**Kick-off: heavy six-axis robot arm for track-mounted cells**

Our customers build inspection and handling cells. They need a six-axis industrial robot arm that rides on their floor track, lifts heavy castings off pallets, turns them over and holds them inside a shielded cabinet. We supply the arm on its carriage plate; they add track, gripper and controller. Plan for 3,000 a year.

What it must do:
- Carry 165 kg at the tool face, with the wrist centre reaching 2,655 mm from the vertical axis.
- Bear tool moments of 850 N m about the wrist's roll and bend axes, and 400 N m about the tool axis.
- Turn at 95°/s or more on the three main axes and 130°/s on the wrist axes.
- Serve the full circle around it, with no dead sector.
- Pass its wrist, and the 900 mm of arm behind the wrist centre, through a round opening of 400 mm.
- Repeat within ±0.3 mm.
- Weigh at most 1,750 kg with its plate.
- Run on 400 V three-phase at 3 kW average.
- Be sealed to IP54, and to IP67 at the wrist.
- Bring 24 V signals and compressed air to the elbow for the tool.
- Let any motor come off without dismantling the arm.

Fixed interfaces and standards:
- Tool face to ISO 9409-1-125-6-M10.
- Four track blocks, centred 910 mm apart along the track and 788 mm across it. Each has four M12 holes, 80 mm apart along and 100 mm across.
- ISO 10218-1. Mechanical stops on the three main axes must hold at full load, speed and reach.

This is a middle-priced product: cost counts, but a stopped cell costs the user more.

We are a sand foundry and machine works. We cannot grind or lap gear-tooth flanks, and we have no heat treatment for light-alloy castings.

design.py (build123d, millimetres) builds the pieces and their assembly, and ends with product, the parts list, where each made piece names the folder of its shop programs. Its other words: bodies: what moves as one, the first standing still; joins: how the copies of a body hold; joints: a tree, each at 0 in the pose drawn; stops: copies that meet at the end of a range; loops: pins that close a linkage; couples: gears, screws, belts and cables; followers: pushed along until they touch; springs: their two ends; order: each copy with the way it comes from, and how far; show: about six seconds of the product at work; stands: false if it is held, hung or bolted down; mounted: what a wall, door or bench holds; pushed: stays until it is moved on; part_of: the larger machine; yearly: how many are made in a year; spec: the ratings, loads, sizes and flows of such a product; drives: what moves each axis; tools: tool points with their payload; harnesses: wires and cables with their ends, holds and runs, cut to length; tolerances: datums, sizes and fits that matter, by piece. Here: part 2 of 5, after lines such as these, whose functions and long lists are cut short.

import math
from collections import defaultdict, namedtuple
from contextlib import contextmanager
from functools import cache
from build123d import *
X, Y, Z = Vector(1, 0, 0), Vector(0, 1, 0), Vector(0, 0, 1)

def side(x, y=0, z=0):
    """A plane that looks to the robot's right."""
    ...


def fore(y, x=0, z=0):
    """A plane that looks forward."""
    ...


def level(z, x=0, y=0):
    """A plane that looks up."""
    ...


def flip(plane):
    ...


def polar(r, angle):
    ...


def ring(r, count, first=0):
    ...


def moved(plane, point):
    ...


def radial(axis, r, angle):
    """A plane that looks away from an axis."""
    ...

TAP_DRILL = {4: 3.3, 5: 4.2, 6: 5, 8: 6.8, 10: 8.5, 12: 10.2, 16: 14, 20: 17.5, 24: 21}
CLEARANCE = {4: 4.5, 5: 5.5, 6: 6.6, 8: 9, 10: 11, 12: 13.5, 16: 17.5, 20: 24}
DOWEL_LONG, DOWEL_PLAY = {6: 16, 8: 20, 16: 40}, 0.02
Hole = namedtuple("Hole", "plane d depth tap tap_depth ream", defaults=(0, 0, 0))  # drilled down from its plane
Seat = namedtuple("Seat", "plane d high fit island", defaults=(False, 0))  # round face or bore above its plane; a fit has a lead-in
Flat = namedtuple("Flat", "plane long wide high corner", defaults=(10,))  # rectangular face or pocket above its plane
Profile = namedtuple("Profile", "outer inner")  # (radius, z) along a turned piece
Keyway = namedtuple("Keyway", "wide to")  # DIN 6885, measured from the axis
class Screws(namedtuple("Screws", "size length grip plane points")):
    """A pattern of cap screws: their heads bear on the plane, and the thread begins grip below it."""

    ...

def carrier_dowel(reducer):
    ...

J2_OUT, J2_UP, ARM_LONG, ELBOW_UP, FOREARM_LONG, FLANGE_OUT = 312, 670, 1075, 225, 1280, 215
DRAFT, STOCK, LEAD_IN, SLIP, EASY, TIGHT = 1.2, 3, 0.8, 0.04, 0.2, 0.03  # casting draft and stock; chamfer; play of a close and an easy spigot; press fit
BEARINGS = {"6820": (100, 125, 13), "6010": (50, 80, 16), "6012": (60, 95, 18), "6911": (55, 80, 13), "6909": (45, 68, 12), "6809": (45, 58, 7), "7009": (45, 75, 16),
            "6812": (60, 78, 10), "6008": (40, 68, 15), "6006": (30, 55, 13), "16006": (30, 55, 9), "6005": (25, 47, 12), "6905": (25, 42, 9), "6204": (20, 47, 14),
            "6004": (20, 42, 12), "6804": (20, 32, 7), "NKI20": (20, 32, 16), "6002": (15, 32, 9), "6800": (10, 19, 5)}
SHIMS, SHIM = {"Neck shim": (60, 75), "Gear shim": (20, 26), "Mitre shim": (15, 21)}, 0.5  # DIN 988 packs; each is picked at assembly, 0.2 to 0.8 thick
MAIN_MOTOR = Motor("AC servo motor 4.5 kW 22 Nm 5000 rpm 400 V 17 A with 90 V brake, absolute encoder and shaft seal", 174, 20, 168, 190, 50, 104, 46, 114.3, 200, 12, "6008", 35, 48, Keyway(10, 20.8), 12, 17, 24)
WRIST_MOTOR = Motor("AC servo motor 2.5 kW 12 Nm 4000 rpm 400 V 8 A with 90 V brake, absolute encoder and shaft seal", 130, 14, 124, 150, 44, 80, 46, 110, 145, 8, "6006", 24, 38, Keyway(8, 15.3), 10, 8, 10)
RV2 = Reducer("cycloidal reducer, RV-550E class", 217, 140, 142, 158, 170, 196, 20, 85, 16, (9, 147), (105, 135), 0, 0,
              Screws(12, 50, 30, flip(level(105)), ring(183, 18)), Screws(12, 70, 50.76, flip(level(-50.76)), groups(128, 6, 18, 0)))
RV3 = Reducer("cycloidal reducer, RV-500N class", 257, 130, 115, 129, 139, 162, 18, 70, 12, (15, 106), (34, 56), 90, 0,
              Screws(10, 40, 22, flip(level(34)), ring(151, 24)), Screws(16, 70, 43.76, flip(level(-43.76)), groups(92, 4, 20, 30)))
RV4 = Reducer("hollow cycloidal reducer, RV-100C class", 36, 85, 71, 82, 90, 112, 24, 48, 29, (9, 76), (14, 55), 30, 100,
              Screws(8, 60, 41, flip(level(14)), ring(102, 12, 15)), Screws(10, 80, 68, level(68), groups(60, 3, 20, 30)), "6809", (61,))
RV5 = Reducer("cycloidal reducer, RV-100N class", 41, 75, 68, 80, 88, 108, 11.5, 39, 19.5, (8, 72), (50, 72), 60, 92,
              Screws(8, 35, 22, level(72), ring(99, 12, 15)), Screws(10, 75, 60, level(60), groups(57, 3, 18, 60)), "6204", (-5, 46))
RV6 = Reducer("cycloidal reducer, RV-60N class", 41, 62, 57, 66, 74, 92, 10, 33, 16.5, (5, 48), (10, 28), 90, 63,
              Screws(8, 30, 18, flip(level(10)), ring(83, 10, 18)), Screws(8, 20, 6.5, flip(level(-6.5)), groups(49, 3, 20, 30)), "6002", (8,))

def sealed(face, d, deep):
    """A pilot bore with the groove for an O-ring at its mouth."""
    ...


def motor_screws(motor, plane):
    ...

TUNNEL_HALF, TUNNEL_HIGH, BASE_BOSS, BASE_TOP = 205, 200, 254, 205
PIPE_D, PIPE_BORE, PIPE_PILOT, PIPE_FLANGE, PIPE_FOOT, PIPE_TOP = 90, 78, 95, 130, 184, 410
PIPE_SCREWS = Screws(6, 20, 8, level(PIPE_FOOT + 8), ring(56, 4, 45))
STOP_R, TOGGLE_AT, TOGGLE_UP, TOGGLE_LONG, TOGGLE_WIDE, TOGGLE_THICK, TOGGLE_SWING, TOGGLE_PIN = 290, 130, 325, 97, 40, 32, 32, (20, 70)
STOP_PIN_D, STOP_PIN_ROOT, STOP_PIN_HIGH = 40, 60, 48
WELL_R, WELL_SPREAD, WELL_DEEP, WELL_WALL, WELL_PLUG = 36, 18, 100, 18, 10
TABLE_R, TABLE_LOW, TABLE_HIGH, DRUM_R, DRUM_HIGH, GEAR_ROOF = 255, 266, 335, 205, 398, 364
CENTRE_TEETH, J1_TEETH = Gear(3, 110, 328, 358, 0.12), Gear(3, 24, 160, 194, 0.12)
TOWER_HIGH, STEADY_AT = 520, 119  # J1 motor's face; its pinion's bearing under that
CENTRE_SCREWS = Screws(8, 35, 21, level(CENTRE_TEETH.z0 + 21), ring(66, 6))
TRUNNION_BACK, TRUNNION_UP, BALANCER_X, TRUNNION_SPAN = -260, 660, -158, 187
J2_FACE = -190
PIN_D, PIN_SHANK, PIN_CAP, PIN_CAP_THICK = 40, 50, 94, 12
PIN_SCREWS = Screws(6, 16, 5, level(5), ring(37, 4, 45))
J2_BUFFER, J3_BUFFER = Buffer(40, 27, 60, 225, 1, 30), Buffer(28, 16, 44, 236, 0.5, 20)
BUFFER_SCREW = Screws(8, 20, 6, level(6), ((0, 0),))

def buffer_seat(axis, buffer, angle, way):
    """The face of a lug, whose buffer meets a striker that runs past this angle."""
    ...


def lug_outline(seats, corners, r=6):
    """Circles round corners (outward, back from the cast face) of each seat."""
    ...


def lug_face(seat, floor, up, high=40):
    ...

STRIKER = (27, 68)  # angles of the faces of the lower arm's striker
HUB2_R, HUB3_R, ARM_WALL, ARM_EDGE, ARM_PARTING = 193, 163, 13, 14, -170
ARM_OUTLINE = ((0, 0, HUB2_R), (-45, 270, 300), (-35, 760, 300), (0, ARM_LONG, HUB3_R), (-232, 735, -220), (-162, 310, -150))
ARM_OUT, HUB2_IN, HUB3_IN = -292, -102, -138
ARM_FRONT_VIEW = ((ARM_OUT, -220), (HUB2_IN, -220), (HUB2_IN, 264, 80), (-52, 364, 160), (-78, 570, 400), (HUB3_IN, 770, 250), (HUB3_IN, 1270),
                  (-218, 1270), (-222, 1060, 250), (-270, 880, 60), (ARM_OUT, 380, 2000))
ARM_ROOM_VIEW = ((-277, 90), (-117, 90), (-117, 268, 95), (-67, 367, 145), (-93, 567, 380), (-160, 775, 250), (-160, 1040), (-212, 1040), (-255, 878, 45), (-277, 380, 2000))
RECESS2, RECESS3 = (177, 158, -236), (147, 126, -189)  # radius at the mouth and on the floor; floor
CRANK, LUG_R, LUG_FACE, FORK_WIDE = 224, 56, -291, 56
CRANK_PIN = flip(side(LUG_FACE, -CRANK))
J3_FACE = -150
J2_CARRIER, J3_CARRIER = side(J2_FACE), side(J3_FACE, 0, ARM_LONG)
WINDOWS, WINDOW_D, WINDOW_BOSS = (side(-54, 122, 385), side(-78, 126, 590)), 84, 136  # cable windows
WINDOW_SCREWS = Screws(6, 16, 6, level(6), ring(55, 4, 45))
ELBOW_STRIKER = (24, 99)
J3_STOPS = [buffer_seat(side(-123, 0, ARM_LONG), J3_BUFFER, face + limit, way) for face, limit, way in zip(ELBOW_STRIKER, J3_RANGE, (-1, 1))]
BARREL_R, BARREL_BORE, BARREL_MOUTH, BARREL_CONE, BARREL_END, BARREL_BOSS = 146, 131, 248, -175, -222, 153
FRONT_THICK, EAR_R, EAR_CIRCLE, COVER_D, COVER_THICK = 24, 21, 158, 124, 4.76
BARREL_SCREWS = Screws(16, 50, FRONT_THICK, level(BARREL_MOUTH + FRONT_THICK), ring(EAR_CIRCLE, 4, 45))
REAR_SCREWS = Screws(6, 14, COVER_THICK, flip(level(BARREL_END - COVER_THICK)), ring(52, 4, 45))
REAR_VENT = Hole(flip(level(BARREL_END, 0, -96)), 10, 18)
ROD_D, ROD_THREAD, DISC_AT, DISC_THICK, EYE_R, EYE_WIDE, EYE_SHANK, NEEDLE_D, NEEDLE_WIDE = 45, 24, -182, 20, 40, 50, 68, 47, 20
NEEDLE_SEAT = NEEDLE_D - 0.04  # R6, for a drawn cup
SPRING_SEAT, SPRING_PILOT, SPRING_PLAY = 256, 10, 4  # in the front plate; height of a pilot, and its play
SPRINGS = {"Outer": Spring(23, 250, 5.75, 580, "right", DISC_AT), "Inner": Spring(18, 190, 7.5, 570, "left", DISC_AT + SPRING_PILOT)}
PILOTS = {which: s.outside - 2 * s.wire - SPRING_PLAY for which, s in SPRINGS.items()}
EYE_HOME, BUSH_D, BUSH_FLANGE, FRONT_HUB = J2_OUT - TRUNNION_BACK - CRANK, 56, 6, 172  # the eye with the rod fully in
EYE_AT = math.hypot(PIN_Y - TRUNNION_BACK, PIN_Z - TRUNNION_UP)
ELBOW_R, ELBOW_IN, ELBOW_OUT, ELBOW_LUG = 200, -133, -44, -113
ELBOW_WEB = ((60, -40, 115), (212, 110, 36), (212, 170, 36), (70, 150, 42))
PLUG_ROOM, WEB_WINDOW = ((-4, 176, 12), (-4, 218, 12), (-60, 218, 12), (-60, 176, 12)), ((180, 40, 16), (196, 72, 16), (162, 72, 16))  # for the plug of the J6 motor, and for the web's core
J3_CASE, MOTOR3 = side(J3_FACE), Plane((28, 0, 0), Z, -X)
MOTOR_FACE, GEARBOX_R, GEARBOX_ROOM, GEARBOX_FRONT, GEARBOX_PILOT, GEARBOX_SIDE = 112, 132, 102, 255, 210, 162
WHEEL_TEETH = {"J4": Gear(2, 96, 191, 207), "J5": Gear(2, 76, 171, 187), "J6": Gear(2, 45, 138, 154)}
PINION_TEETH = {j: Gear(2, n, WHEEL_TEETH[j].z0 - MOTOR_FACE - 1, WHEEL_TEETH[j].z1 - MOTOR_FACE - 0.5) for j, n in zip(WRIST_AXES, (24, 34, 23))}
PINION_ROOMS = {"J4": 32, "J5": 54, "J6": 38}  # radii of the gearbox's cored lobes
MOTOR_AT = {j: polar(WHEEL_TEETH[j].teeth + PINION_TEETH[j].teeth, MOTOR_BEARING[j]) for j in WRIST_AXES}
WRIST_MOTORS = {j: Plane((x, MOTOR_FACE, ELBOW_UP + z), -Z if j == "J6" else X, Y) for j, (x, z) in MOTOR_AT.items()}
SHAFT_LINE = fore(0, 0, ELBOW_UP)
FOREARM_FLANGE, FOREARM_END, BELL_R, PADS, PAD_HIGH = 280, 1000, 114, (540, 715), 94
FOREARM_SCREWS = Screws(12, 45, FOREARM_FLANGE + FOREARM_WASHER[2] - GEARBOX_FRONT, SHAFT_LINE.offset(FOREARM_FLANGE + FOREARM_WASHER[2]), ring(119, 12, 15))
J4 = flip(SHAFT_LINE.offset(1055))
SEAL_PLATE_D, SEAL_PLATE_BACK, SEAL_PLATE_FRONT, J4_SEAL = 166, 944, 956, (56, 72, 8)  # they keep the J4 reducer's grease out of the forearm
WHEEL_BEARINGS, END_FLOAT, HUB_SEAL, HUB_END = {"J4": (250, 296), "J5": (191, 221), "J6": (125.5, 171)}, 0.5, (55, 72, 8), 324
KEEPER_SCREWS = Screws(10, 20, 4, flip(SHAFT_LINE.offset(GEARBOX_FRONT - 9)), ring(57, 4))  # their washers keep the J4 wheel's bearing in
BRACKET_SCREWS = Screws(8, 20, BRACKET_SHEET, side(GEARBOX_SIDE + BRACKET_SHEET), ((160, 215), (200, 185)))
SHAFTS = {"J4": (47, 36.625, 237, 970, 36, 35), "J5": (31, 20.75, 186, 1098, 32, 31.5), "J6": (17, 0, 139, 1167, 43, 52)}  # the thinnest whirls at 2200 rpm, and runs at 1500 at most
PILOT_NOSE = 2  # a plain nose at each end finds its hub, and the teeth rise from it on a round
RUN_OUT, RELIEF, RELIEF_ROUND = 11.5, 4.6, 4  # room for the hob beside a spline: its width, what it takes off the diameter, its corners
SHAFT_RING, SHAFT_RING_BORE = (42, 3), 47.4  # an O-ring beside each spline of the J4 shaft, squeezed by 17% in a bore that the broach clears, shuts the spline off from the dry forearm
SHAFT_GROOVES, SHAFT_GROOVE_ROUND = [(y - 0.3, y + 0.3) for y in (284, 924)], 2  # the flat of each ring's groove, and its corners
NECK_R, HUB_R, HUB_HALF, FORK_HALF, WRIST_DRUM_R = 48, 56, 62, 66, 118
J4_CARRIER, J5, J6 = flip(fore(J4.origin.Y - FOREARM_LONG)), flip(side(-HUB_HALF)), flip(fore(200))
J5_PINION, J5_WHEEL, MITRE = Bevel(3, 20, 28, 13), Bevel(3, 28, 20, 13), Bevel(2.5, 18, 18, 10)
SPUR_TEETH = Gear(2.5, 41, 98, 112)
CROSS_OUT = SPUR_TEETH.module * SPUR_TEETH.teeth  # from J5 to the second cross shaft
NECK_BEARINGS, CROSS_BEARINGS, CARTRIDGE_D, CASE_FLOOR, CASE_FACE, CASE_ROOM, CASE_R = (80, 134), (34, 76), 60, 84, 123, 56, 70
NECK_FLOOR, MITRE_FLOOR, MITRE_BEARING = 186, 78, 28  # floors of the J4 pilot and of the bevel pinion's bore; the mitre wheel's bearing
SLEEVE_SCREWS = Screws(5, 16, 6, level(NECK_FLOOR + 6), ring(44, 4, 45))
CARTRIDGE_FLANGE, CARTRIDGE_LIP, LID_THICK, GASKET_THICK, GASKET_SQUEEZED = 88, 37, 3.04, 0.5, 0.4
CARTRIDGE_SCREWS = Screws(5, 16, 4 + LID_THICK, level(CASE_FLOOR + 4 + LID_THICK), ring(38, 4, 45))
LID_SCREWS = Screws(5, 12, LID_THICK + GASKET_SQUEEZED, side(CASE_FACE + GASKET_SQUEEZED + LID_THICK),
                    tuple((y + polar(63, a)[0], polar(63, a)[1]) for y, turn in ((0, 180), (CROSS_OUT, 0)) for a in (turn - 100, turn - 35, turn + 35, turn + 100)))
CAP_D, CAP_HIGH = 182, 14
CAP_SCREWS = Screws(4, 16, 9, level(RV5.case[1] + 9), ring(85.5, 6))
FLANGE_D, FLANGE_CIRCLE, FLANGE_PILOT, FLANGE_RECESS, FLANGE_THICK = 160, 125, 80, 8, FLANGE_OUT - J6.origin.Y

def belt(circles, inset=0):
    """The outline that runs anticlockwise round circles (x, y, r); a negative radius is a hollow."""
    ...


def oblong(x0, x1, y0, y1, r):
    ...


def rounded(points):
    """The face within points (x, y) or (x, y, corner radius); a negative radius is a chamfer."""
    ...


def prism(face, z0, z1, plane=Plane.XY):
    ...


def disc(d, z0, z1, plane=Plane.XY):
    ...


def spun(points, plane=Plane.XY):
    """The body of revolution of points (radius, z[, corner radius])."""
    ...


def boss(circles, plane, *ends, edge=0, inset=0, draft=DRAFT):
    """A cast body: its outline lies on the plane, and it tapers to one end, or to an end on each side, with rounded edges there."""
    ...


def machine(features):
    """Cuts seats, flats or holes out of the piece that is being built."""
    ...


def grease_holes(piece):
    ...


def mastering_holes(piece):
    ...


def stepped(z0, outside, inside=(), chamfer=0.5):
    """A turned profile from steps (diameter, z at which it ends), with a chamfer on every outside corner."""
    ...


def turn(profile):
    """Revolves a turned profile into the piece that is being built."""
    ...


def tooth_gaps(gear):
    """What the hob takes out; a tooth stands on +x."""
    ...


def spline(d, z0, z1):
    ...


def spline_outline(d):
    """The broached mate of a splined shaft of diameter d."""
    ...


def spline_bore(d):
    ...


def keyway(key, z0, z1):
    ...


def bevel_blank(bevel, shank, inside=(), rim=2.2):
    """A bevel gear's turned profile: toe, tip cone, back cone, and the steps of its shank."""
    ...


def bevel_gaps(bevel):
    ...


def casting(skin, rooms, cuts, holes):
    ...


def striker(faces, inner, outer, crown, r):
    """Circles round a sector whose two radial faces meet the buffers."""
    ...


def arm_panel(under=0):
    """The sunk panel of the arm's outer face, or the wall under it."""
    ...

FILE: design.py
@cache
def arm_skin():
    parting = side(ARM_PARTING)
    with BuildPart() as skin:
        add(boss(ARM_OUTLINE, parting, -130, 130))
        add(prism(rounded(ARM_FRONT_VIEW), -400, 400, Plane.XZ), mode=Mode.INTERSECT)
        faces = skin.faces()
        flanks = [e for f in faces if abs(f.normal_at().X) < 0.1 for e in f.edges()]
        fillet([e for f in faces if abs(f.normal_at().X) > 0.5 for e in f.edges() if e in flanks], ARM_EDGE)
        add(boss([(-CRANK, 0, LUG_R), (-50, 0, 135)], parting, LUG_FACE - STOCK - ARM_PARTING, HUB2_IN - 2 - ARM_PARTING, edge=6))
        add(boss(striker(STRIKER, 206, 246, 258, 5), side(HUB2_IN - 16), 58, edge=2) - disc(2 * RV2.rim + 10, HUB2_IN - 20, 0, side(0)))
        add(boss(lug_outline(J3_STOPS, ((-16, 0), (16, 0))), side(HUB3_IN - 4), 32, edge=2))
        for window in WINDOWS:
            add(boss([(0, 0, WINDOW_BOSS / 2 + 6)], window.offset(-45), 45 + STOCK, draft=7))
        add(arm_panel(), mode=Mode.SUBTRACT)
        for (mouth, floor, x), out, z in ((RECESS2, ARM_OUT - 4, 0), (RECESS3, -250, ARM_LONG)):
            add(spun([(0, out - 30), (mouth + 2, out - 30), (mouth, out), (mouth - 5, x - STOCK, mouth - floor - 6), (0, x - STOCK)], side(0, 0, z)), mode=Mode.SUBTRACT)
        add(spun([(0, J2_FACE + 6), (150, J2_FACE + 6), (156, J2_FACE - 12), (RV2.body + 4, J2_FACE - 12, -4), (RV2.body + 6.5, HUB2_IN + 4), (0, HUB2_IN + 4)], side(0)), mode=Mode.SUBTRACT)
        add(boss([(0, 0, 104)], side(J2_FACE + 7), -32, draft=30), mode=Mode.SUBTRACT)
        add(boss([(0, ARM_LONG, 66)], side(HUB3_IN + 1), -32, draft=30), mode=Mode.SUBTRACT)
    return skin.part


@cache
def arm_rooms():
    with BuildPart() as room:
        add(boss(ARM_OUTLINE, side(ARM_PARTING), -130, 130, inset=ARM_WALL + 1))
        add(prism(rounded(ARM_ROOM_VIEW), -400, 400, Plane.XZ), mode=Mode.INTERSECT)
        add([disc(2 * HUB2_R, -300, 0, side(0)), disc(2 * HUB3_R, -300, 0, side(0, 0, ARM_LONG)), arm_panel(ARM_WALL)], mode=Mode.SUBTRACT)
        for window in WINDOWS:
            add(boss([(0, 0, WINDOW_D / 2 + 1)], window.offset(-60), 100))
    mouth, floor = -CRANK - LUG_R - 5, EYE_R + 3 - CRANK  # the fork's floor falls away for the rod, as far as the forward stop lets the arm go
    fork = prism(rounded([(mouth, -130), (floor + 35, -130), (floor, -30, 100), (floor, 125), (mouth, 125)]), -FORK_WIDE / 2, FORK_WIDE / 2, side(BALANCER_X))
    return [room.part, fork, disc(PIN_SHANK - 2 * STOCK, -110, 10, CRANK_PIN)]


ARM_CUTS = {
    "bolt faces": [Seat(flip(side(x, 0, z)), 2 * floor, 5, island=boss_d) for (_, floor, x), z, boss_d in ((RECESS2, 0, 200), (RECESS3, ARM_LONG, 124))],
    "crank pin face": [Flat(moved(CRANK_PIN, (10, 0)), 160, 210, 8)],
    "crank pin bore": [Seat(CRANK_PIN.offset(-107), PIN_SHANK, 107, True)],
    "crank pin's far bore": [Seat(side(BALANCER_X + FORK_WIDE / 2 - 2, -CRANK), PIN_D, 28, True)],
    "reducer seats": [Seat(J2_CARRIER, 2 * RV2.carrier, 6, True), Seat(J3_CARRIER, 2 * RV3.carrier, HUB3_IN - J3_FACE, True)],
    "window faces": [Seat(p, WINDOW_BOSS + 6, 12) for p in WINDOWS],
    "flat where the gate was": [Flat(side(ARM_PARTING - 1, 0, -HUB2_R - 7), 100, 20, 72)],
    "buffer faces": [lug_face(p, HUB3_IN - 0.5, X) for p in J3_STOPS]}
ARM_TOOLING = [Hole(flip(side(x - STOCK, y, z)), TAP_DRILL[10], 33, 10, 29) for x, z, r in ((RECESS2[2], 0, 68), (RECESS3[2], ARM_LONG, 34)) for y in (-r, r)]  # the grease ports
ARM_HOLES = [*RV2.carrier_screws.on(J2_CARRIER).clear(), *RV3.carrier_screws.on(J3_CARRIER).clear(), *PIN_SCREWS.on(CRANK_PIN).tapped(),
             *(h for p in WINDOWS for h in WINDOW_SCREWS.on(p).tapped()), *(h for p in J3_STOPS for h in BUFFER_SCREW.on(p).tapped()),
             carrier_dowel(RV2).on(J2_CARRIER).hole(), carrier_dowel(RV3).on(J3_CARRIER).hole(), *mastering_holes("Lower arm"), *ARM_TOOLING]


def make_lower_arm():
    return casting(arm_skin(), arm_rooms(), ARM_CUTS, ARM_HOLES)


@cache
def barrel_skin():
    mouth = BARREL_MOUTH + STOCK
    with BuildPart() as skin:
        add(spun([(0, BARREL_END - STOCK), (112, BARREL_END - STOCK, 12), (BARREL_R, BARREL_CONE, 30), (BARREL_R, mouth), (0, mouth)], Plane.XY.rotated((0, 0, 90))))
        for pivot in (side(0), flip(side(0))):
            add(spun([(0, 110), (66, 110), (46, BARREL_BOSS + STOCK, 4), (0, BARREL_BOSS + STOCK)], pivot))
        for x, y in BARREL_SCREWS.points:
            add(boss([(x, y, EAR_R), (x * 0.72, y * 0.72, 42)], level(mouth - 1), -58, edge=10))
    return skin.part


def barrel_rooms():
    return [spun([(0, BARREL_END - 10), (40, BARREL_END - 10), (40, BARREL_END + 15), (108, BARREL_END + 15, 8), (BARREL_BORE, BARREL_CONE - 5, 12), (BARREL_BORE, BARREL_MOUTH + 10), (0, BARREL_MOUTH + 10)])]


BARREL_PIVOTS = (flip(side(-BARREL_BOSS)), side(BARREL_BOSS))
BARREL_CUTS = {
    "mouth": [Seat(level(BARREL_MOUTH), 2 * (EAR_CIRCLE + EAR_R) + 6, 10)],
    "pilot": [Seat(level(BARREL_MOUTH - 6), 2 * BARREL_BORE + 6, 6, True)],
    "cover face": [Seat(flip(level(BARREL_END)), 240, 10)],
    "pivot faces": [Seat(p, 104, 8) for p in BARREL_PIVOTS],
    "pivot bores": [Seat(p.offset(-26), NEEDLE_SEAT, 26, True) for p in BARREL_PIVOTS]}
BARREL_HOLES = [*BARREL_SCREWS.tapped(), *REAR_SCREWS.tapped(15), REAR_VENT]


def make_balancer_barrel():
    return casting(barrel_skin(), barrel_rooms(), BARREL_CUTS, BARREL_HOLES)


ELBOW_STRIKER_OUTLINE = striker((ELBOW_STRIKER[0] - 0.6, ELBOW_STRIKER[1] + 0.6), 180, 248, 258, 9)  # with stock on its two faces
ELBOW_STRIKER_FACES = [flip(buffer_seat(side(0), J3_BUFFER._replace(long=0, overrun=0), face, way)) for face, way in zip(ELBOW_STRIKER, (-1, 1))]


@cache
def elbow_skin():
    with BuildPart() as skin:
        # drum round the J3 reducer, and the web that carries the gearbox
        add(spun([(0, ELBOW_IN), (ELBOW_R - 2, ELBOW_IN, -4), (ELBOW_R, ELBOW_OUT + 6, 16), (124, 2), (122, 12), (0, 12)], side(0).rotated((-90, 0, 0))))
        add(boss(oblong(-88, 88, -88, 88, 30), side(0), MOTOR3.origin.X + STOCK))
        add(boss(ELBOW_WEB, side(0), -107, 9, edge=8))
        add(boss(PLUG_ROOM, side(0), -56, edge=4), mode=Mode.SUBTRACT)
        # gearbox with the plate of the three wrist motors
        add(spun([(0, MOTOR_FACE + 12), (GEARBOX_R, MOTOR_FACE + 16, 8), (GEARBOX_R, GEARBOX_FRONT + STOCK), (0, GEARBOX_FRONT + STOCK)], SHAFT_LINE))
        add(boss(oblong(MOTOR_FACE + 8, 243, 98, 352, 32), side(0), GEARBOX_SIDE + STOCK, edge=22))
        add(boss(oblong(MOTOR_FACE + 1, MOTOR_FACE + 29, 78, 354, 10), side(0), -108, GEARBOX_SIDE + STOCK + 1, edge=5))
        for motor in WRIST_MOTORS.values():
            add(boss(oblong(-60, 60, -60, 60, 18), motor.offset(12), -12 - STOCK))
        # stop lug and valve shelf
        add(boss(ELBOW_STRIKER_OUTLINE, side(ELBOW_LUG), ELBOW_IN - 2 - ELBOW_LUG, edge=2))
        add(boss(oblong(-25, 55, -212, -168, 8), side(0), -70, 95, edge=3))
    return skin.part


@cache
def elbow_rooms():
    with BuildPart() as gears:
        add(disc(2 * GEARBOX_ROOM, MOTOR_FACE + 22, GEARBOX_FRONT + 10, SHAFT_LINE))
        lobes = [(x, -z, PINION_ROOMS[j]) for j, (x, z) in MOTOR_AT.items()]
        add(prism(Face(belt(lobes[::-1])), MOTOR_FACE + 22, 225, SHAFT_LINE))
    reducer = spun([(0, ELBOW_IN - 5), (RV3.rim - 1, ELBOW_IN - 5), (RV3.rim - 1, -114), (184, -114, -6), (184, -72, -6), (166, -72, -6), (166, -97),
                    (RV3.body - 2, -97), (RV3.body - 3, -45), (133, -45), (132, -18, -4), (53, -7), (52, 36), (0, 36)], side(0))
    with BuildPart() as web:
        add(boss(ELBOW_WEB, side(-8), -82, inset=17, edge=8))
        add(spun([(0, -120), (176, -120), (172, -60), (150, 0), (0, 0)], side(0)), mode=Mode.SUBTRACT)
        add(spun([(0, MOTOR_FACE + 2), (GEARBOX_ROOM + 16, MOTOR_FACE + 2), (GEARBOX_ROOM + 16, 205), (GEARBOX_R + 4, 215), (GEARBOX_R + 4, 250), (0, 250)], SHAFT_LINE), mode=Mode.SUBTRACT)
        add(boss(WEB_WINDOW, side(12), -24))
    return [gears.part, reducer, web.part]


ELBOW_CUTS = {
    "J3 flange seat": [Seat(flip(J3_CASE.offset(RV3.flange[1])), 2 * RV3.rim + 3, 41)],
    "J3 reducer seat": [Seat(flip(J3_CASE.offset(RV3.case[1] + 2)), 2 * RV3.body, RV3.case[1] + 2 - RV3.flange[1], True)],
    "striker faces": [lug_face(p, ELBOW_LUG + 1, -X, 24) for p in ELBOW_STRIKER_FACES],
    "J3 motor face": [Seat(flip(MOTOR3), 230, 8)],
    "J3 motor pilot": sealed(flip(MOTOR3), MAIN_MOTOR.pilot, 10),
    "bracket face": [Flat(side(GEARBOX_SIDE, 172, 216), 150, 290, 10)],
    "wrist motor faces": [Flat(flip(p), 121, 121, 6, 18) for p in WRIST_MOTORS.values()],
    "wrist motor pilots": [seat for p in WRIST_MOTORS.values() for seat in sealed(flip(p), WRIST_MOTOR.pilot, 8)],
    "pinion bores": [Seat(flip(p).offset(-23), 2 * PINION_TEETH[j].teeth + 8, 16) for j, p in WRIST_MOTORS.items()],
    "forearm face": [Seat(SHAFT_LINE.offset(GEARBOX_FRONT), 2 * GEARBOX_R + 6, 10)],
    "forearm pilot": sealed(SHAFT_LINE.offset(GEARBOX_FRONT), GEARBOX_PILOT, 7),
    "rear bearing seat": [Seat(SHAFT_LINE.offset(WHEEL_BEARINGS["J6"][0] - END_FLOAT), 42, 9, True), Seat(SHAFT_LINE.offset(WHEEL_BEARINGS["J6"][0] - 2), 37, 2)]}
SHELF_HOLES = [Hole(fore(56, x, -190), TAP_DRILL[10], 84, 10, 20) for x in (32, 55, 78)]
ELBOW_TOOLING = [*(Hole(side(ELBOW_LUG, *polar(230, a)), TAP_DRILL[8], 24) for a in (67, 75, 83, 91)),
                 *(Hole(flip(side(x, *polar(175, a))), TAP_DRILL[8], 56) for x in (ELBOW_IN, -80) for a in (150, 200, 245))]  # they hold the casting on the mill, and drain the groove round the reducer
ELBOW_HOLES = [*RV3.case_screws.on(J3_CASE).tapped(), *motor_screws(MAIN_MOTOR, MOTOR3).tapped(), *(h for p in WRIST_MOTORS.values() for h in motor_screws(WRIST_MOTOR, p).tapped(13)),
               *FOREARM_SCREWS.tapped(), *BRACKET_SCREWS.tapped(), *SHELF_HOLES, *ELBOW_TOOLING, *grease_holes("Elbow housing"), *mastering_holes("Elbow housing"),
               RV3.case_screws.dowel().on(J3_CASE).hole(), FOREARM_SCREWS.dowel().hole()]


def make_elbow_housing():
    return casting(elbow_skin(), elbow_rooms(), ELBOW_CUTS, ELBOW_HOLES)


@cache
def forearm_skin():
    back, front = GEARBOX_FRONT - 5, FOREARM_END + STOCK
    with BuildPart() as skin:
        add(spun([(0, back), (GEARBOX_R, back), (GEARBOX_R, FOREARM_FLANGE + 2), (103, FOREARM_FLANGE + 3, -3), (100, 310, 80), (82, 430, 400), (76, 885, 10), (92, 897, 6), (92, 922, 6),
                  (BELL_R, 938, 10), (BELL_R, front), (0, front)], SHAFT_LINE.rotated((0, 90, 0))))
        for y in PADS:
            add(boss(oblong(y - 15, y + 15, ELBOW_UP + 30, ELBOW_UP + PAD_HIGH + STOCK, 5), side(0), -40, 40, edge=3))
    return skin.part


def forearm_rooms():
    return [spun([(0, GEARBOX_FRONT - 15), (37, GEARBOX_FRONT - 15), (37, 305), (32, 310), (32, HUB_END), (50, HUB_END, 4), (51, 281), (88, 281, -7), (87, 310, 70), (70, 430, 400), (64, 900), (80, 930), (80, FOREARM_END + 10), (0, FOREARM_END + 10)], SHAFT_LINE)]


FOREARM_BACK_FACE = Seat(SHAFT_LINE.offset(FOREARM_FLANGE), 2 * GEARBOX_R + 4, 6, island=212)
FOREARM_CUTS = {
    "flange face": [Seat(flip(SHAFT_LINE.offset(GEARBOX_FRONT)), 2 * GEARBOX_R + 6, 6, island=GEARBOX_PILOT - EASY)],
    "bearing seat": [Seat(flip(SHAFT_LINE.offset(GEARBOX_FRONT + 13)), 95 - TIGHT, 18, True)],
    "front bearing seat": [Seat(flip(SHAFT_LINE.offset(WHEEL_BEARINGS["J4"][1] + 13 + END_FLOAT)), 80, WHEEL_BEARINGS["J4"][1] + END_FLOAT - GEARBOX_FRONT, True)],
    "seal seat": [Seat(flip(SHAFT_LINE.offset(HUB_END - 3)), HUB_SEAL[1], 11.5, True)],
    "J4 face": [Seat(SHAFT_LINE.offset(FOREARM_END), 2 * BELL_R + 6, 10)],
    "J4 reducer seat": [Seat(SHAFT_LINE.offset(FOREARM_END - 23), 2 * RV4.body, 23, True)],
    "seal plate seat": [Seat(SHAFT_LINE.offset(SEAL_PLATE_BACK), SEAL_PLATE_D, FOREARM_END - 23 - SEAL_PLATE_BACK, True)],
    "equipment pads": [Flat(level(ELBOW_UP + PAD_HIGH, 0, y), 96, 44, 6) for y in PADS],
    "bolt face": [FOREARM_BACK_FACE]}
PAD_SCREWS = Screws(8, 13, 0, level(ELBOW_UP + PAD_HIGH), tuple((x, y) for x in (-27, 27) for y in PADS))
FOREARM_TOOLING = [h._replace(depth=34) for h in KEEPER_SCREWS.tapped()]
FOREARM_HOLES = [*FOREARM_TOOLING, *FOREARM_SCREWS.clear(), *RV4.case_screws.on(J4).tapped(), *PAD_SCREWS.tapped(), *grease_holes("Forearm"), *mastering_holes("Forearm"),
                 FOREARM_SCREWS.dowel().hole(1, DOWEL_PLAY), RV4.case_screws.dowel().on(J4).hole()]


def make_forearm():
    return casting(forearm_skin(), forearm_rooms(), FOREARM_CUTS, FOREARM_HOLES)


NECK_END = J4_CARRIER.origin.Y


@cache
def wrist_body_skin():
    with BuildPart() as skin:
        add(spun([(0, NECK_END - STOCK), (74, NECK_END - STOCK), (74, -199, 4), (63, -196, 3), (63, -172, 4), (54, -168, 3), (52, -142, 10), (NECK_R, -132, 10), (NECK_R, -10), (0, -10)], fore(0).rotated((0, 90, 0))))
        add(spun([(0, -HUB_HALF - STOCK), (70, -HUB_HALF - STOCK), (70, -39, 4), (HUB_R, -34, 4), (HUB_R, 20, 30), (51, 38, 30), (51, HUB_HALF + STOCK), (0, HUB_HALF + STOCK)], side(0)))
    return skin.part


@cache
def wrist_body_rooms():
    with BuildPart() as room:
        add(spun([(0, NECK_END - 10), (47, NECK_END - 10), (47, -189), (34.5, -189), (34.5, 0), (0, 0)], fore(0)))
        add(spun([(0, -HUB_HALF - 10), (43, -HUB_HALF - 10), (43, 22), (33, 39), (33, HUB_HALF + 10), (0, HUB_HALF + 10)], side(0)))
    return [room.part]


WRIST_BODY_CUTS = {
    "J4 face": [Seat(J4_CARRIER, 154, 10)],
    "J4 pilot": [Seat(flip(fore(-NECK_FLOOR)), RV4.spigot, -NECK_END - NECK_FLOOR, True)],
    "pinion bearing seat": [Seat(flip(fore(SHIM - NECK_BEARINGS[0])), 75, NECK_FLOOR + SHIM - NECK_BEARINGS[0], True)],
    "J5 face": [Seat(J5, 146, 10)],
    "J5 pilot": [Seat(J5.offset(-46), RV5.spigot, 46, True)],
    "trunnion face": [Seat(side(HUB_HALF), 108, 10)],
    "trunnion bearing seat": [Seat(side(HUB_HALF - 18), 78, 18, True)]}
WRIST_BODY_HOLES = [*RV4.carrier_screws.on(J4_CARRIER).tapped(), *RV5.carrier_screws.on(J5).tapped(), carrier_dowel(RV4).on(J4_CARRIER).hole(), carrier_dowel(RV5).on(J5).hole()]
WRIST_BODY_PORTS = [*SLEEVE_SCREWS.on(flip(fore(0))).tapped(), *grease_holes("Wrist body"), *mastering_holes("Wrist body")]


def make_wrist_body():
    return casting(wrist_body_skin(), wrist_body_rooms(), WRIST_BODY_CUTS, WRIST_BODY_HOLES + WRIST_BODY_PORTS)


DRUM_FACE, NOSE_FACE = -HUB_HALF - RV5.flange[0], J6.origin.Y - RV6.flange[1]


@cache
def wrist_head_skin():
    def cheek(circles, x0, x1):
        with BuildPart() as plate:
            add(prism(Face(belt(circles)), x0 - 5, x1 + 5, side(0)))
            add(boss(oblong(x0, x1, -200, 250, 6), Plane.XY, -130, 130), mode=Mode.INTERSECT)
        return plate.part
    with BuildPart() as skin:
        add(spun([(0, CROSS_OUT), (30, CROSS_OUT), (33, 114, 6), (RV6.rim, 141, 10), (RV6.rim, NOSE_FACE + STOCK), (0, NOSE_FACE + STOCK)], fore(0)))
        add(spun([(0, -40), (23, -40), (32, -24, 10), (32, 14, 10), (39, 28, 10), (42, 41, 6), (44, FORK_HALF + 6), (0, FORK_HALF + 6)], side(0, CROSS_OUT)))
        add(boss(oblong(-100, -30, 96, 158, 12), Plane.XY, -42, 42, edge=8))
        add(cheek([(0, 0, WRIST_DRUM_R), (138, -42, 28), (139.5, 0, 28), (138, 42, 28)], DRUM_FACE - STOCK - 2, -FORK_HALF))
        add(cheek([(0, 0, CASE_R), (CROSS_OUT, 0, CASE_R)], FORK_HALF, CASE_FACE + STOCK + 1))
    return skin.part


def wrist_head_rooms():
    return [disc(2 * (RV5.body - STOCK), DRUM_FACE - 10, 4 - FORK_HALF, side(0)),
            prism(Face(belt([(0, 0, CASE_ROOM - STOCK), (CROSS_OUT, 0, CASE_ROOM - STOCK)])), CASE_FLOOR + STOCK, CASE_FACE + 10, side(0)),
            disc(45, 8 + STOCK, CASE_FACE, side(0, CROSS_OUT)), boss([(-45, 137, 9), (-84, 126, 14)], Plane.XY, -26, 26),
            spun([(0, CROSS_OUT + 8 + STOCK), (23, CROSS_OUT + 8 + STOCK), (23, 142), (55, 142), (55, 153), (RV6.body - STOCK, 153), (RV6.body - STOCK, NOSE_FACE + 10), (0, NOSE_FACE + 10)], fore(0))]


CROSS_SHAFTS, CARTRIDGE_NOSE = (side(0), side(0, CROSS_OUT)), CROSS_BEARINGS[0] - 3

WRIST_HEAD_CUTS = {
    "J5 face": [Flat(flip(side(DRUM_FACE, 24)), 304, 256, 12)],
    "J5 reducer seat": [Seat(flip(side(1 - FORK_HALF)), 2 * RV5.body, 1 - FORK_HALF - DRUM_FACE, True)],
    "cover face": [Flat(side(CASE_FACE, CROSS_OUT / 2), 262, 160, 12)],
    "gear case": [Flat(side(CASE_FLOOR, CROSS_OUT / 2), CROSS_OUT + 2 * CASE_ROOM, 2 * CASE_ROOM, CASE_FACE - CASE_FLOOR + 1, CASE_ROOM)],
    "cartridge seats": [*sealed(side(CASE_FLOOR), CARTRIDGE_D, CASE_FLOOR - FORK_HALF + 1), Seat(CROSS_SHAFTS[1].offset(CARTRIDGE_NOSE - 0.5), CARTRIDGE_D, CASE_FLOOR - CARTRIDGE_NOSE + 0.5, True)],
    "mitre room": [Seat(CROSS_SHAFTS[1].offset(8), 51, CARTRIDGE_NOSE - 8)],
    "J6 face": [Seat(fore(NOSE_FACE), 2 * RV6.rim + 4, 10)],
    "J6 reducer seat": [Seat(fore(150), 2 * RV6.body, NOSE_FACE - 150, True)],
    "J6 gear room": [Seat(fore(139), 116, 12), Seat(fore(CROSS_OUT + 8), 52, 30)],
    "mitre bearing seat": [Seat(fore(CROSS_OUT + MITRE_BEARING - END_FLOAT), 55, 9, True)]}
DRUM_HOLES = [h._replace(depth=48) if h.plane.origin.Y < 0 else h for h in RV5.case_screws.on(J5).tapped()]
WRIST_HEAD_HOLES = [*DRUM_HOLES, *RV6.case_screws.on(J6).tapped(), *LID_SCREWS.tapped(), *(h for p in CROSS_SHAFTS for h in CARTRIDGE_SCREWS.on(p).tapped()),
                    RV5.case_screws.dowel().on(J5).hole(), RV6.case_screws.dowel().on(J6).hole()]
WRIST_HEAD_PORTS = grease_holes("Wrist head") + mastering_holes("Wrist head")


def make_wrist_head():
    return casting(wrist_head_skin(), wrist_head_rooms(), WRIST_HEAD_CUTS, WRIST_HEAD_HOLES + WRIST_HEAD_PORTS)


@cache
def front_plate_skin():
    back = level(BARREL_MOUTH - 5)
    ears = [c for k, (x, y) in enumerate(BARREL_SCREWS.points) for c in ((x, y, EAR_R), (*polar(1, 90 * k + 90), BARREL_R - 1))]
    with BuildPart() as skin:
        add(boss(ears, back, 5 + FRONT_THICK + STOCK))
        add(spun([(0, FRONT_HUB), (39, FRONT_HUB, 4), (43, BARREL_MOUTH - 13, 12), (51, BARREL_MOUTH - 4), (0, BARREL_MOUTH - 4)]))
    return skin.part


def front_plate_rooms():
    return [disc(BUSH_D - 2 * STOCK, FRONT_HUB - 5, BARREL_MOUTH + FRONT_THICK + 10)]


FRONT_PLATE_CUTS = {
    "front face": [Seat(BARREL_SCREWS.plane, 2 * (EAR_CIRCLE + EAR_R) + 6, 10)],
    "bush seat": [Seat(level(FRONT_HUB - 1), BUSH_D, BARREL_MOUTH + FRONT_THICK - FRONT_HUB + 1, True)],
    "spigot": [Seat(flip(level(BARREL_MOUTH)), 2 * (EAR_CIRCLE + EAR_R) + 6, 8, island=2 * BARREL_BORE + 6 - EASY)],
    "spring seat": [Seat(flip(level(SPRING_SEAT)), SPRINGS["Outer"].outside + SPRING_PLAY, SPRING_SEAT - BARREL_MOUTH + 6, island=PILOTS["Inner"])]}
FRONT_PLATE_VENTS = [Hole(level(BARREL_MOUTH + FRONT_THICK + STOCK, *p), 6.8, 40) for p in ring(62, 4, 45)]
FRONT_PLATE_HOLES = [*BARREL_SCREWS.clear(), *FRONT_PLATE_VENTS, *grease_holes("Balancer front plate")]


def make_balancer_front_plate():
    return casting(front_plate_skin(), front_plate_rooms(), FRONT_PLATE_CUTS, FRONT_PLATE_HOLES)


# ================================================================ turned pieces
def tip_d(gear):
    return gear.module * (gear.teeth + 2)


def turned(profile, *cuts, features=()):
    """A turned blank, less its teeth, splines and keyways, and its milled and drilled features."""
    with BuildPart() as piece:
        turn(profile)
        for cut in cuts:
            add(cut, mode=Mode.SUBTRACT)
        for kind in (Seat, Hole):
            if some := [f for f in features if isinstance(f, kind)]:
                machine(some)
    return piece.part


def broached(d, z0, z1):
    return prism(rounded(spline_outline(d)), z0, z1)


PIPE = stepped(PIPE_FOOT - 5, [(PIPE_PILOT - EASY, PIPE_FOOT), (PIPE_FLANGE, PIPE_FOOT + PIPE_SCREWS.grip), (PIPE_D, PIPE_TOP)], [(PIPE_BORE, PIPE_TOP)], 1.5)


def make_cable_pipe():
    return turned(PIPE, features=PIPE_SCREWS.clear())


PIPE_LINER = stepped(PIPE_FOOT - 9, [(PIPE_BORE - 0.4, PIPE_TOP - 30), (PIPE_BORE + 0.1, PIPE_TOP), (PIPE_D - 2, PIPE_TOP + 10)], [(PIPE_BORE - 10, PIPE_TOP + 10)], 2)
STOP_PIN = stepped(-TUNNEL_HIGH, [(STOP_PIN_ROOT + SLIP, -WELL_DEEP), (STOP_PIN_D - EASY, STOP_PIN_HIGH)], chamfer=1)  # it stands on the carriage plate
STOP_PIN.outer[2:5] = ((STOP_PIN_ROOT + SLIP) / 2, -WELL_DEEP), ((STOP_PIN_D - EASY) / 2, 0)
PULLER_HOLE = Screws(10, 12, 0, level(STOP_PIN_HIGH), ((0, 0),)).tapped()


def make_pipe_liner():
    return turned(PIPE_LINER)


def make_stop_pin():
    return turned(STOP_PIN, features=PULLER_HOLE)


def make_well_plug():
    """It keeps chips out of the stop pin's well."""
    with BuildPart() as piece:
        with BuildSketch():
            SlotCenterToCenter(2 * WELL_SPREAD, 2 * WELL_R)
            Circle(STOP_PIN_D / 2, mode=Mode.SUBTRACT)
        extrude(amount=WELL_PLUG)
    return piece.part


def buffer_cup(buffer):
    hole, outside = CLEARANCE[BUFFER_SCREW.size] / 2, [(buffer.d, buffer.long)]
    return Profile(stepped(0, outside).outer, [(hole, 0), (hole, BUFFER_SCREW.grip), (buffer.bore / 2, BUFFER_SCREW.grip), (buffer.bore / 2, buffer.long)])


def make_j2_buffer():
    return turned(buffer_cup(J2_BUFFER))


def make_j3_buffer():
    return turned(buffer_cup(J3_BUFFER))


CENTRE_WHEEL = stepped(CENTRE_TEETH.z0, [(tip_d(CENTRE_TEETH), CENTRE_TEETH.z1), (107, GEAR_ROOF), (100 + TIGHT, GEAR_ROOF + 13)], [(100, CENTRE_TEETH.z0 + 6), (PIPE_D + 3, GEAR_ROOF + 13)])
CENTRE_WHEEL_CUTS = [*CENTRE_SCREWS.sunk(15, 10), *CENTRE_SCREWS.clear()]


def make_centre_wheel():
    return turned(CENTRE_WHEEL, tooth_gaps(CENTRE_TEETH), features=CENTRE_WHEEL_CUTS)


SHAFT_SHOULDER, BEARING_FIT, SMALL_FIT = 6, 0.02, 0.012  # a motor's shaft shoulder; m5 journals and N7 seats for the rings that turn; k5 and M6 for the small and the thin ones
J1_PINION = stepped(SHAFT_SHOULDER, [(47, STEADY_AT), (50 + BEARING_FIT, STEADY_AT + 16), (58, J1_TEETH.z0), (tip_d(J1_TEETH), J1_TEETH.z1)],
                    [(MAIN_MOTOR.shaft, 96), (36, J1_TEETH.z1)])
PINIONS = {j: stepped(SHAFT_SHOULDER, [(38, g.z0), (tip_d(g), g.z1)], [(WRIST_MOTOR.shaft, g.z1)]) for j, g in PINION_TEETH.items()}


def pinion_cap(motor, bore, sunk, d, proud):
    """A stepped washer, thick enough to bridge a pinion's bore under the shaft's end screw."""
    r = CLEARANCE[motor.end_screw] / 2
    return Profile(stepped(-sunk, [(bore - EASY, 0), (d, proud)]).outer, [(r, -sunk), (r, proud)])


PINION_CAPS = {"J1": pinion_cap(MAIN_MOTOR, 36, 10, 46, 4), "Wrist": pinion_cap(WRIST_MOTOR, WRIST_MOTOR.shaft, 3, 31, 2.5)}


def make_j1_pinion_cap():
    return turned(PINION_CAPS["J1"])


def make_wrist_pinion_cap():
    return turned(PINION_CAPS["Wrist"])


def make_j1_pinion():
    return turned(J1_PINION, tooth_gaps(J1_TEETH), keyway(MAIN_MOTOR.key, SHAFT_SHOULDER, J1_TEETH.z1))


def wrist_pinion(axis):
    return turned(PINIONS[axis], tooth_gaps(PINION_TEETH[axis]), keyway(WRIST_MOTOR.key, SHAFT_SHOULDER, PINION_TEETH[axis].z1))


def make_j4_pinion():
    return wrist_pinion("J4")


def make_j5_pinion():
    return wrist_pinion("J5")


def make_j6_pinion():
    return wrist_pinion("J6")


# Shoulders trap the three wheels and their bearings between the forearm and the gearbox's rear wall. Where each hub begins, its steps, its bore's steps, its spline from and to
RIMS = {j: (tip_d(g), g.z1) for j, g in WHEEL_TEETH.items()}
WHEEL_HUBS = {"J4": (WHEEL_TEETH["J4"].z0, [RIMS["J4"], (94, 214), (84, 240), (68, WHEEL_BEARINGS["J4"][0]), (60 + BEARING_FIT, 268), (59.6, WHEEL_BEARINGS["J4"][1]), (55 + BEARING_FIT, HUB_END)],
                     [(80 - SMALL_FIT, 204), (68 - SMALL_FIT, 233 + END_FLOAT), (60, 236), (spline_bore(47), 275), (SHAFT_RING_BORE, 291), (49.2, HUB_END)], (236, 275)),
              "J5": (WHEEL_TEETH["J5"].z0, [RIMS["J5"], (61, WHEEL_BEARINGS["J5"][0]), (55 + SMALL_FIT, 204), (51, WHEEL_BEARINGS["J5"][1]), (45 + SMALL_FIT, 233)],
                     [(47 - SMALL_FIT, 183), (40, 185), (spline_bore(31), 220), (32, 233)], (185, 220)),
              "J6": (WHEEL_BEARINGS["J6"][0], [(25 + SMALL_FIT, 134.5), (30, WHEEL_TEETH["J6"].z0), RIMS["J6"], (30, WHEEL_BEARINGS["J6"][1]), (25 + SMALL_FIT, 183)],
                     [(18, 138), (spline_bore(17), 183)], (138, 183))}
WHEELS = {j: stepped(*hub[:3]) for j, hub in WHEEL_HUBS.items()}


def wrist_wheel(axis):
    return turned(WHEELS[axis], tooth_gaps(WHEEL_TEETH[axis]), broached(SHAFTS[axis][0], *WHEEL_HUBS[axis][3]))


def make_j4_wheel():
    return wrist_wheel("J4")


def make_j5_wheel():
    return wrist_wheel("J5")


def make_j6_wheel():
    return wrist_wheel("J6")


def shaft_splines(axis):
    d, _, y0, y1, behind, ahead = SHAFTS[axis]
    return spline(d, y0, y0 + behind - RUN_OUT), spline(d, y1 - ahead + RUN_OUT, y1)


def shaft_reliefs(axis):
    rear, front = shaft_splines(axis)
    return (rear.z0, rear.z0 + PILOT_NOSE), (rear.z1, rear.z1 + RUN_OUT), (front.z0 - RUN_OUT, front.z0), (front.z1 - PILOT_NOSE, front.z1)


def long_shaft(axis, grooves=()):
    d, bore, y0, y1 = SHAFTS[axis][:4]
    floor = (d - RELIEF) / 2
    reliefs = [spun([(floor, z0 - r, r), (d, z0 - r), (d, z1 + r), (floor, z1 + r, r)]) for spans, r in ((shaft_reliefs(axis), RELIEF_ROUND), (grooves, SHAFT_GROOVE_ROUND)) for z0, z1 in spans]
    return turned(Profile([(d / 2, y0), (d / 2, y1)], [(bore / 2, y0), (bore / 2, y1)]), reliefs, *map(tooth_gaps, shaft_splines(axis)))


def make_j4_shaft():
    return long_shaft("J4", SHAFT_GROOVES)


def make_j5_shaft():
    return long_shaft("J5")


def make_j6_shaft():
    return long_shaft("J6")


LOCKNUT_AT, PINION_TAIL = NECK_BEARINGS[1] + 16, 215
LOCKNUT_THREAD = (45, 1.5, LOCKNUT_AT + 2, LOCKNUT_AT + 12)  # for a KM9 nut
J5_PINION_SPLINE = (31, PINION_TAIL - 35, PINION_TAIL)
J5_PINION_RELIEF = (33, J5_PINION_SPLINE[1] - 6, J5_PINION_SPLINE[1])  # the broach runs out into it
J5_BEVEL_PINION = bevel_blank(J5_PINION, [(51.5, NECK_BEARINGS[0]), (45 + SMALL_FIT, LOCKNUT_AT - 2), (42.4, LOCKNUT_THREAD[2]), (45, LOCKNUT_THREAD[3]), (41, PINION_TAIL)],
                              [(32 - SMALL_FIT, MITRE_FLOOR), (spline_bore(31), J5_PINION_RELIEF[1]), (J5_PINION_RELIEF[0], J5_PINION_RELIEF[2]), (spline_bore(31), PINION_TAIL)], 1.5)
J5_HUB_END, MITRE_HUB_END = HUB_HALF + RV5.bearings_at[0] - SHIM, 38 - SHIM
J5_BEVEL_WHEEL, J5_KEY = bevel_blank(J5_WHEEL, [(38, J5_HUB_END)], [(54, 29), (20, J5_HUB_END)]), Keyway(6, 12.8)
MITRE_WHEEL, J6_KEY = bevel_blank(MITRE, [(36, MITRE_BEARING), (30 + SMALL_FIT, MITRE_HUB_END)], [(15, MITRE_HUB_END)], 1.5), Keyway(5, 9.8)
CROSS_END, CROSS_SPLINE = CROSS_BEARINGS[1] + 12, spline(17, SPUR_TEETH.z0 - 1, SPUR_TEETH.z1 - 0.5)
MITRE_SHAFT = bevel_blank(MITRE, [(26, CROSS_BEARINGS[0] - SHIM), (20 + SMALL_FIT, CROSS_SPLINE.z0 - RUN_OUT), (17 - RELIEF, CROSS_SPLINE.z0), (17, CROSS_SPLINE.z1)])
SPUR_SCREW = Screws(6, 12, 3.5, level(SPUR_TEETH.z1 + 3), ((0, 0),))
SPUR_WHEEL = stepped(CROSS_END, [(26, SPUR_TEETH.z0), (tip_d(SPUR_TEETH), SPUR_TEETH.z1)], [(18, CROSS_SPLINE.z0), (spline_bore(17), SPUR_TEETH.z1)])
COUPLING = stepped(MITRE_FLOOR, [(23.6, 80), (25.4, 154)], [(20 - BEARING_FIT, CROSS_SPLINE.z0), (spline_bore(17), 154)], 0.3)
COUPLING.inner[-2:] = (spline_bore(17) / 2, 151), (spline_bore(17) / 2 + 3, 154)  # a funnel for the nose of the J6 shaft


def make_j5_bevel_pinion():
    return turned(J5_BEVEL_PINION, bevel_gaps(J5_PINION), broached(*J5_PINION_SPLINE))


def make_j5_bevel_wheel():
    return turned(J5_BEVEL_WHEEL, bevel_gaps(J5_WHEEL), keyway(J5_KEY, 20, J5_HUB_END))


def make_mitre_wheel():
    return turned(MITRE_WHEEL, bevel_gaps(MITRE), keyway(J6_KEY, 10, MITRE_HUB_END))


def make_mitre_shaft():
    return turned(MITRE_SHAFT, bevel_gaps(MITRE), tooth_gaps(CROSS_SPLINE), features=SPUR_SCREW.tapped())


def make_spur_wheel():
    return turned(SPUR_WHEEL, tooth_gaps(SPUR_TEETH), broached(17, CROSS_SPLINE.z0, SPUR_TEETH.z1))


def make_spline_coupling():
    return turned(COUPLING, broached(17, CROSS_SPLINE.z0, COUPLING.outer[-1][1]))


def sleeve(d, bore, z0, z1):
    return stepped(z0, [(d, z1)], [(bore, z1)], 0.3)


# The bevel pinion's two 7009 stand back to back and are bought flush. Both spacers are ground, the inner one shorter, and the nut draws the inner rings down on it
PRELOAD, SPACER_BAND = 0.01, 0.004
INNER_SPACER, OUTER_SPACER = (sleeve(d, bore, NECK_BEARINGS[0] + 16, NECK_BEARINGS[1] - less) for d, bore, less in ((52, 45.2, PRELOAD), (74.8, 68, 0)))
NECK_SLEEVE = stepped(LOCKNUT_AT + SHIM, [(74.8, NECK_FLOOR), (RV4.spigot - 1, SLEEVE_SCREWS.plane.origin.Z)], [(68, SLEEVE_SCREWS.plane.origin.Z)], 0.3)
MITRE_SPACER = sleeve(23.6, 20.2, 0, MITRE_FLOOR - CROSS_BEARINGS[0] - BEARINGS["NKI20"][2] - BEARINGS["6804"][2])
CROSS_SPACER = sleeve(23.6, 20.2, 0, CROSS_BEARINGS[1] - CROSS_BEARINGS[0] - 12)
CARTRIDGE = stepped(CARTRIDGE_NOSE, [(CARTRIDGE_D - SLIP / 2, CASE_FLOOR), (CARTRIDGE_FLANGE, CROSS_END)], [(CARTRIDGE_LIP, CROSS_BEARINGS[0]), (BEARINGS["6004"][1], CROSS_END)])
CARTRIDGE_HOLES = CARTRIDGE_SCREWS._replace(plane=level(CROSS_END), grip=CROSS_END - CASE_FLOOR).clear()
J4_SEAL_AT = SEAL_PLATE_BACK + 3
SEAL_PLATE = stepped(SEAL_PLATE_BACK, [(SEAL_PLATE_D - EASY, SEAL_PLATE_FRONT)], [(J4_SEAL[0] + 6, J4_SEAL_AT), (J4_SEAL[1], SEAL_PLATE_FRONT)])


def make_seal_plate():
    return turned(SEAL_PLATE)


def make_mitre_spacer():
    return turned(MITRE_SPACER)


def make_inner_spacer():
    return turned(INNER_SPACER)


def make_outer_spacer():
    return turned(OUTER_SPACER)


def make_neck_sleeve():
    return turned(NECK_SLEEVE, features=SLEEVE_SCREWS.clear())


def make_cross_spacer():
    return turned(CROSS_SPACER)


def make_cartridge():
    return turned(CARTRIDGE, features=CARTRIDGE_HOLES)


CAP_RING, CAP_GROOVE, CAP_SPIGOT = (155, 3), (65, 69), 2 * RV5.pins - 0.1
J5_COVER = stepped(RV5.case[1] - 10, [(CAP_SPIGOT, CAP_GROOVE[0]), (CAP_RING[0] + 0.2, CAP_GROOVE[1]), (CAP_SPIGOT, RV5.case[1]), (CAP_D, RV5.case[1] + CAP_HIGH)])
END_BEARING_AT = RV5.case[1] + 3
J5_COVER_CUTS = [Seat(flip(level(END_BEARING_AT)), 2 * RV5.pins - 14, 14), Seat(flip(level(END_BEARING_AT + 5 + END_FLOAT)), 19, 5 + END_FLOAT, True), Seat(flip(level(END_BEARING_AT + 6)), 16, 2),
                 *CAP_SCREWS.sunk(8, 6), *(h._replace(depth=13) for h in CAP_SCREWS.clear())]


def make_j5_cover():
    return turned(J5_COVER, features=J5_COVER_CUTS + grease_holes("J5 cover"))


TOOL_FLANGE, TOOL_FACE = stepped(-FLANGE_THICK, [(FLANGE_D, 0)], [(FLANGE_PILOT, FLANGE_RECESS - FLANGE_THICK), (RV6.spigot, 0)]), flip(level(-FLANGE_THICK))
TOOL_FLANGE_CUTS = [*RV6.carrier_screws.sunk(14, 9), *RV6.carrier_screws.clear(), *Screws(10, 0, 0, TOOL_FACE, ring(FLANGE_CIRCLE / 2, 6)).tapped(FLANGE_THICK),
                    Hole(moved(TOOL_FACE, (0, FLANGE_CIRCLE / 2)), 9.8, FLANGE_THICK + 3, 0, FLANGE_THICK + 1, 10), carrier_dowel(RV6).hole(through=FLANGE_THICK + 2)]


def make_tool_flange():
    return turned(TOOL_FLANGE, features=TOOL_FLANGE_CUTS + mastering_holes("Tool flange"))


ROD_END, BUSH_FACE, DISC_FRONT = EYE_HOME - EYE_SHANK, BARREL_MOUTH + FRONT_THICK, DISC_AT + 2 * SPRING_PILOT + 8
NUT_SEAT, ROD_TAIL, ROD_FORGED, FORGE_DRAFT = DISC_FRONT - DISC_THICK, -218, 49, 5
NUT_THREAD, LOCK_PIN = (ROD_THREAD, 3, NUT_SEAT - 29, NUT_SEAT), (4, 32)
ROD = stepped(ROD_TAIL, [(19.6, NUT_THREAD[2]), (ROD_THREAD, NUT_SEAT), (19.6, NUT_SEAT + 6), (26 - SLIP, DISC_FRONT), (ROD_D - 0.08, ROD_END), (ROD_FORGED + 4, ROD_END + 3)], chamfer=1)
EYE = Plane((0, 0, EYE_HOME), Z, X)
EYE_SEAT = Seat(EYE.offset(-EYE_WIDE / 2 - 1), NEEDLE_SEAT, EYE_WIDE + 1, True)
LOCK_HOLE = Hole(side(10, 0, NUT_THREAD[2] - 3), LOCK_PIN[0], 22)  # a spring pin behind the nut
SPRING_DISC = stepped(DISC_AT - DISC_THICK, [(248, DISC_AT), *((PILOTS[which], s.seat + SPRING_PILOT) for which, s in SPRINGS.items()), (120, DISC_FRONT)], [(80, NUT_SEAT), (26, DISC_FRONT)], 1)
SPRING_DISC.outer[:2] = (108, DISC_AT - DISC_THICK), (124, DISC_AT - 2)  # bevelled to clear the barrel's cone
# Pressing the bush in closes its bore by 0.04, which leaves 0.07 of play on the chromed rod
BUSH_PRESS, BUSH_BORE, BUSH_GROOVE = 0.05, ROD_D + 0.06, (BARREL_MOUTH - 8, BARREL_MOUTH)
ROD_BUSH = stepped(FRONT_HUB - 20, [(BUSH_D - 0.5, FRONT_HUB), (BUSH_D + BUSH_PRESS, BUSH_GROOVE[0]), (BUSH_D - 3, BUSH_GROOVE[1]), (BUSH_D + BUSH_PRESS, BUSH_FACE), (74, BUSH_FACE + BUSH_FLANGE)],
                   [(BUSH_BORE, BUSH_FACE + BUSH_FLANGE)], 1)
BUSH_FEEDS = [Hole(radial(level(sum(BUSH_GROOVE) / 2), BUSH_D / 2, a), 5, 8) for a in range(0, 360, 90)]  # grease passes from the groove to the rod


def pin(shank, long):
    return stepped(-long, [(PIN_D - SLIP, -shank), (PIN_SHANK - SLIP, 0), (PIN_CAP, PIN_CAP_THICK)], chamfer=1)


TRUNNION_PIN = pin(TRUNNION_SPAN - BARREL_BOSS - 0.5, TRUNNION_SPAN - BARREL_BOSS + 20)
EYE_PIN = pin(BALANCER_X - EYE_WIDE / 2 - LUG_FACE - 1.5, HUB2_IN - 3 - LUG_FACE)
PIN_CUTS = [*PIN_SCREWS.sunk(11, 8), *PIN_SCREWS.clear()]


@cache
def rod_forging():
    """Rod and eye are one piece."""
    with BuildPart() as blank:
        add(spun([(0, ROD_TAIL - 10), (15, ROD_TAIL - 10), (15, DISC_FRONT - 8), (ROD_FORGED / 2, DISC_FRONT - STOCK), (ROD_FORGED / 2, EYE_HOME), (0, EYE_HOME)], Plane.XY.rotated((0, 0, 45))))
        add(boss(oblong(-EYE_R, EYE_R, ROD_TAIL - STOCK, EYE_HOME + EYE_R, 10), side(0), -EYE_R, EYE_R, draft=FORGE_DRAFT), mode=Mode.INTERSECT)  # draft on the tail's end
        add(boss([(0, 0, EYE_R)], EYE, -EYE_WIDE / 2, EYE_WIDE / 2, edge=3, draft=FORGE_DRAFT))
    return blank.part


def make_balancer_rod():
    with BuildPart() as piece:
        add(rod_forging())
        add(spun([(0, ROD_TAIL), *ROD.outer[:-3], (ROD_FORGED, ROD_END), (ROD_FORGED, ROD_TAIL - 10), (0, ROD_TAIL - 10)]), mode=Mode.SUBTRACT)
        machine([EYE_SEAT, LOCK_HOLE])
    return piece.part


def make_spring_disc():
    return turned(SPRING_DISC)


def make_rod_bush():
    return turned(ROD_BUSH, features=BUSH_FEEDS)


def make_trunnion_pin():
    return turned(TRUNNION_PIN, features=PIN_CUTS)


def make_crank_pin():
    return turned(EYE_PIN, features=PIN_CUTS)


SPRING_FITTED = {which: SPRING_SEAT - s.seat - (EYE_AT - EYE_HOME) for which, s in SPRINGS.items()}


def spring(which):
    """The room that a coil spring takes."""
    wire, outside = SPRINGS[which][:2]
    with BuildPart() as piece:
        with BuildSketch():
            Circle(outside / 2)
            Circle(outside / 2 - wire, mode=Mode.SUBTRACT)
        extrude(amount=SPRING_FITTED[which])
    return piece.part


def make_outer_spring():
    return spring("Outer")


def make_inner_spring():
    return spring("Inner")


# ================================================================ milled, cut and bent pieces
TOGGLE_OUTLINE = Flat(level(-TOGGLE_THICK / 2, TOGGLE_LONG / 2), TOGGLE_LONG + TOGGLE_WIDE, TOGGLE_WIDE, TOGGLE_THICK, TOGGLE_WIDE / 2)
TOGGLE_HOLE = Hole(level(TOGGLE_THICK / 2), TOGGLE_PIN[0], TOGGLE_THICK + 2, 0, TOGGLE_THICK + 1, TOGGLE_PIN[0] + EASY)


def make_stop_toggle():
    with BuildPart() as piece:
        with BuildSketch(TOGGLE_OUTLINE.plane):
            SlotCenterToCenter(TOGGLE_LONG, TOGGLE_WIDE)
        extrude(amount=TOGGLE_THICK)
        machine([TOGGLE_HOLE])
    return piece.part
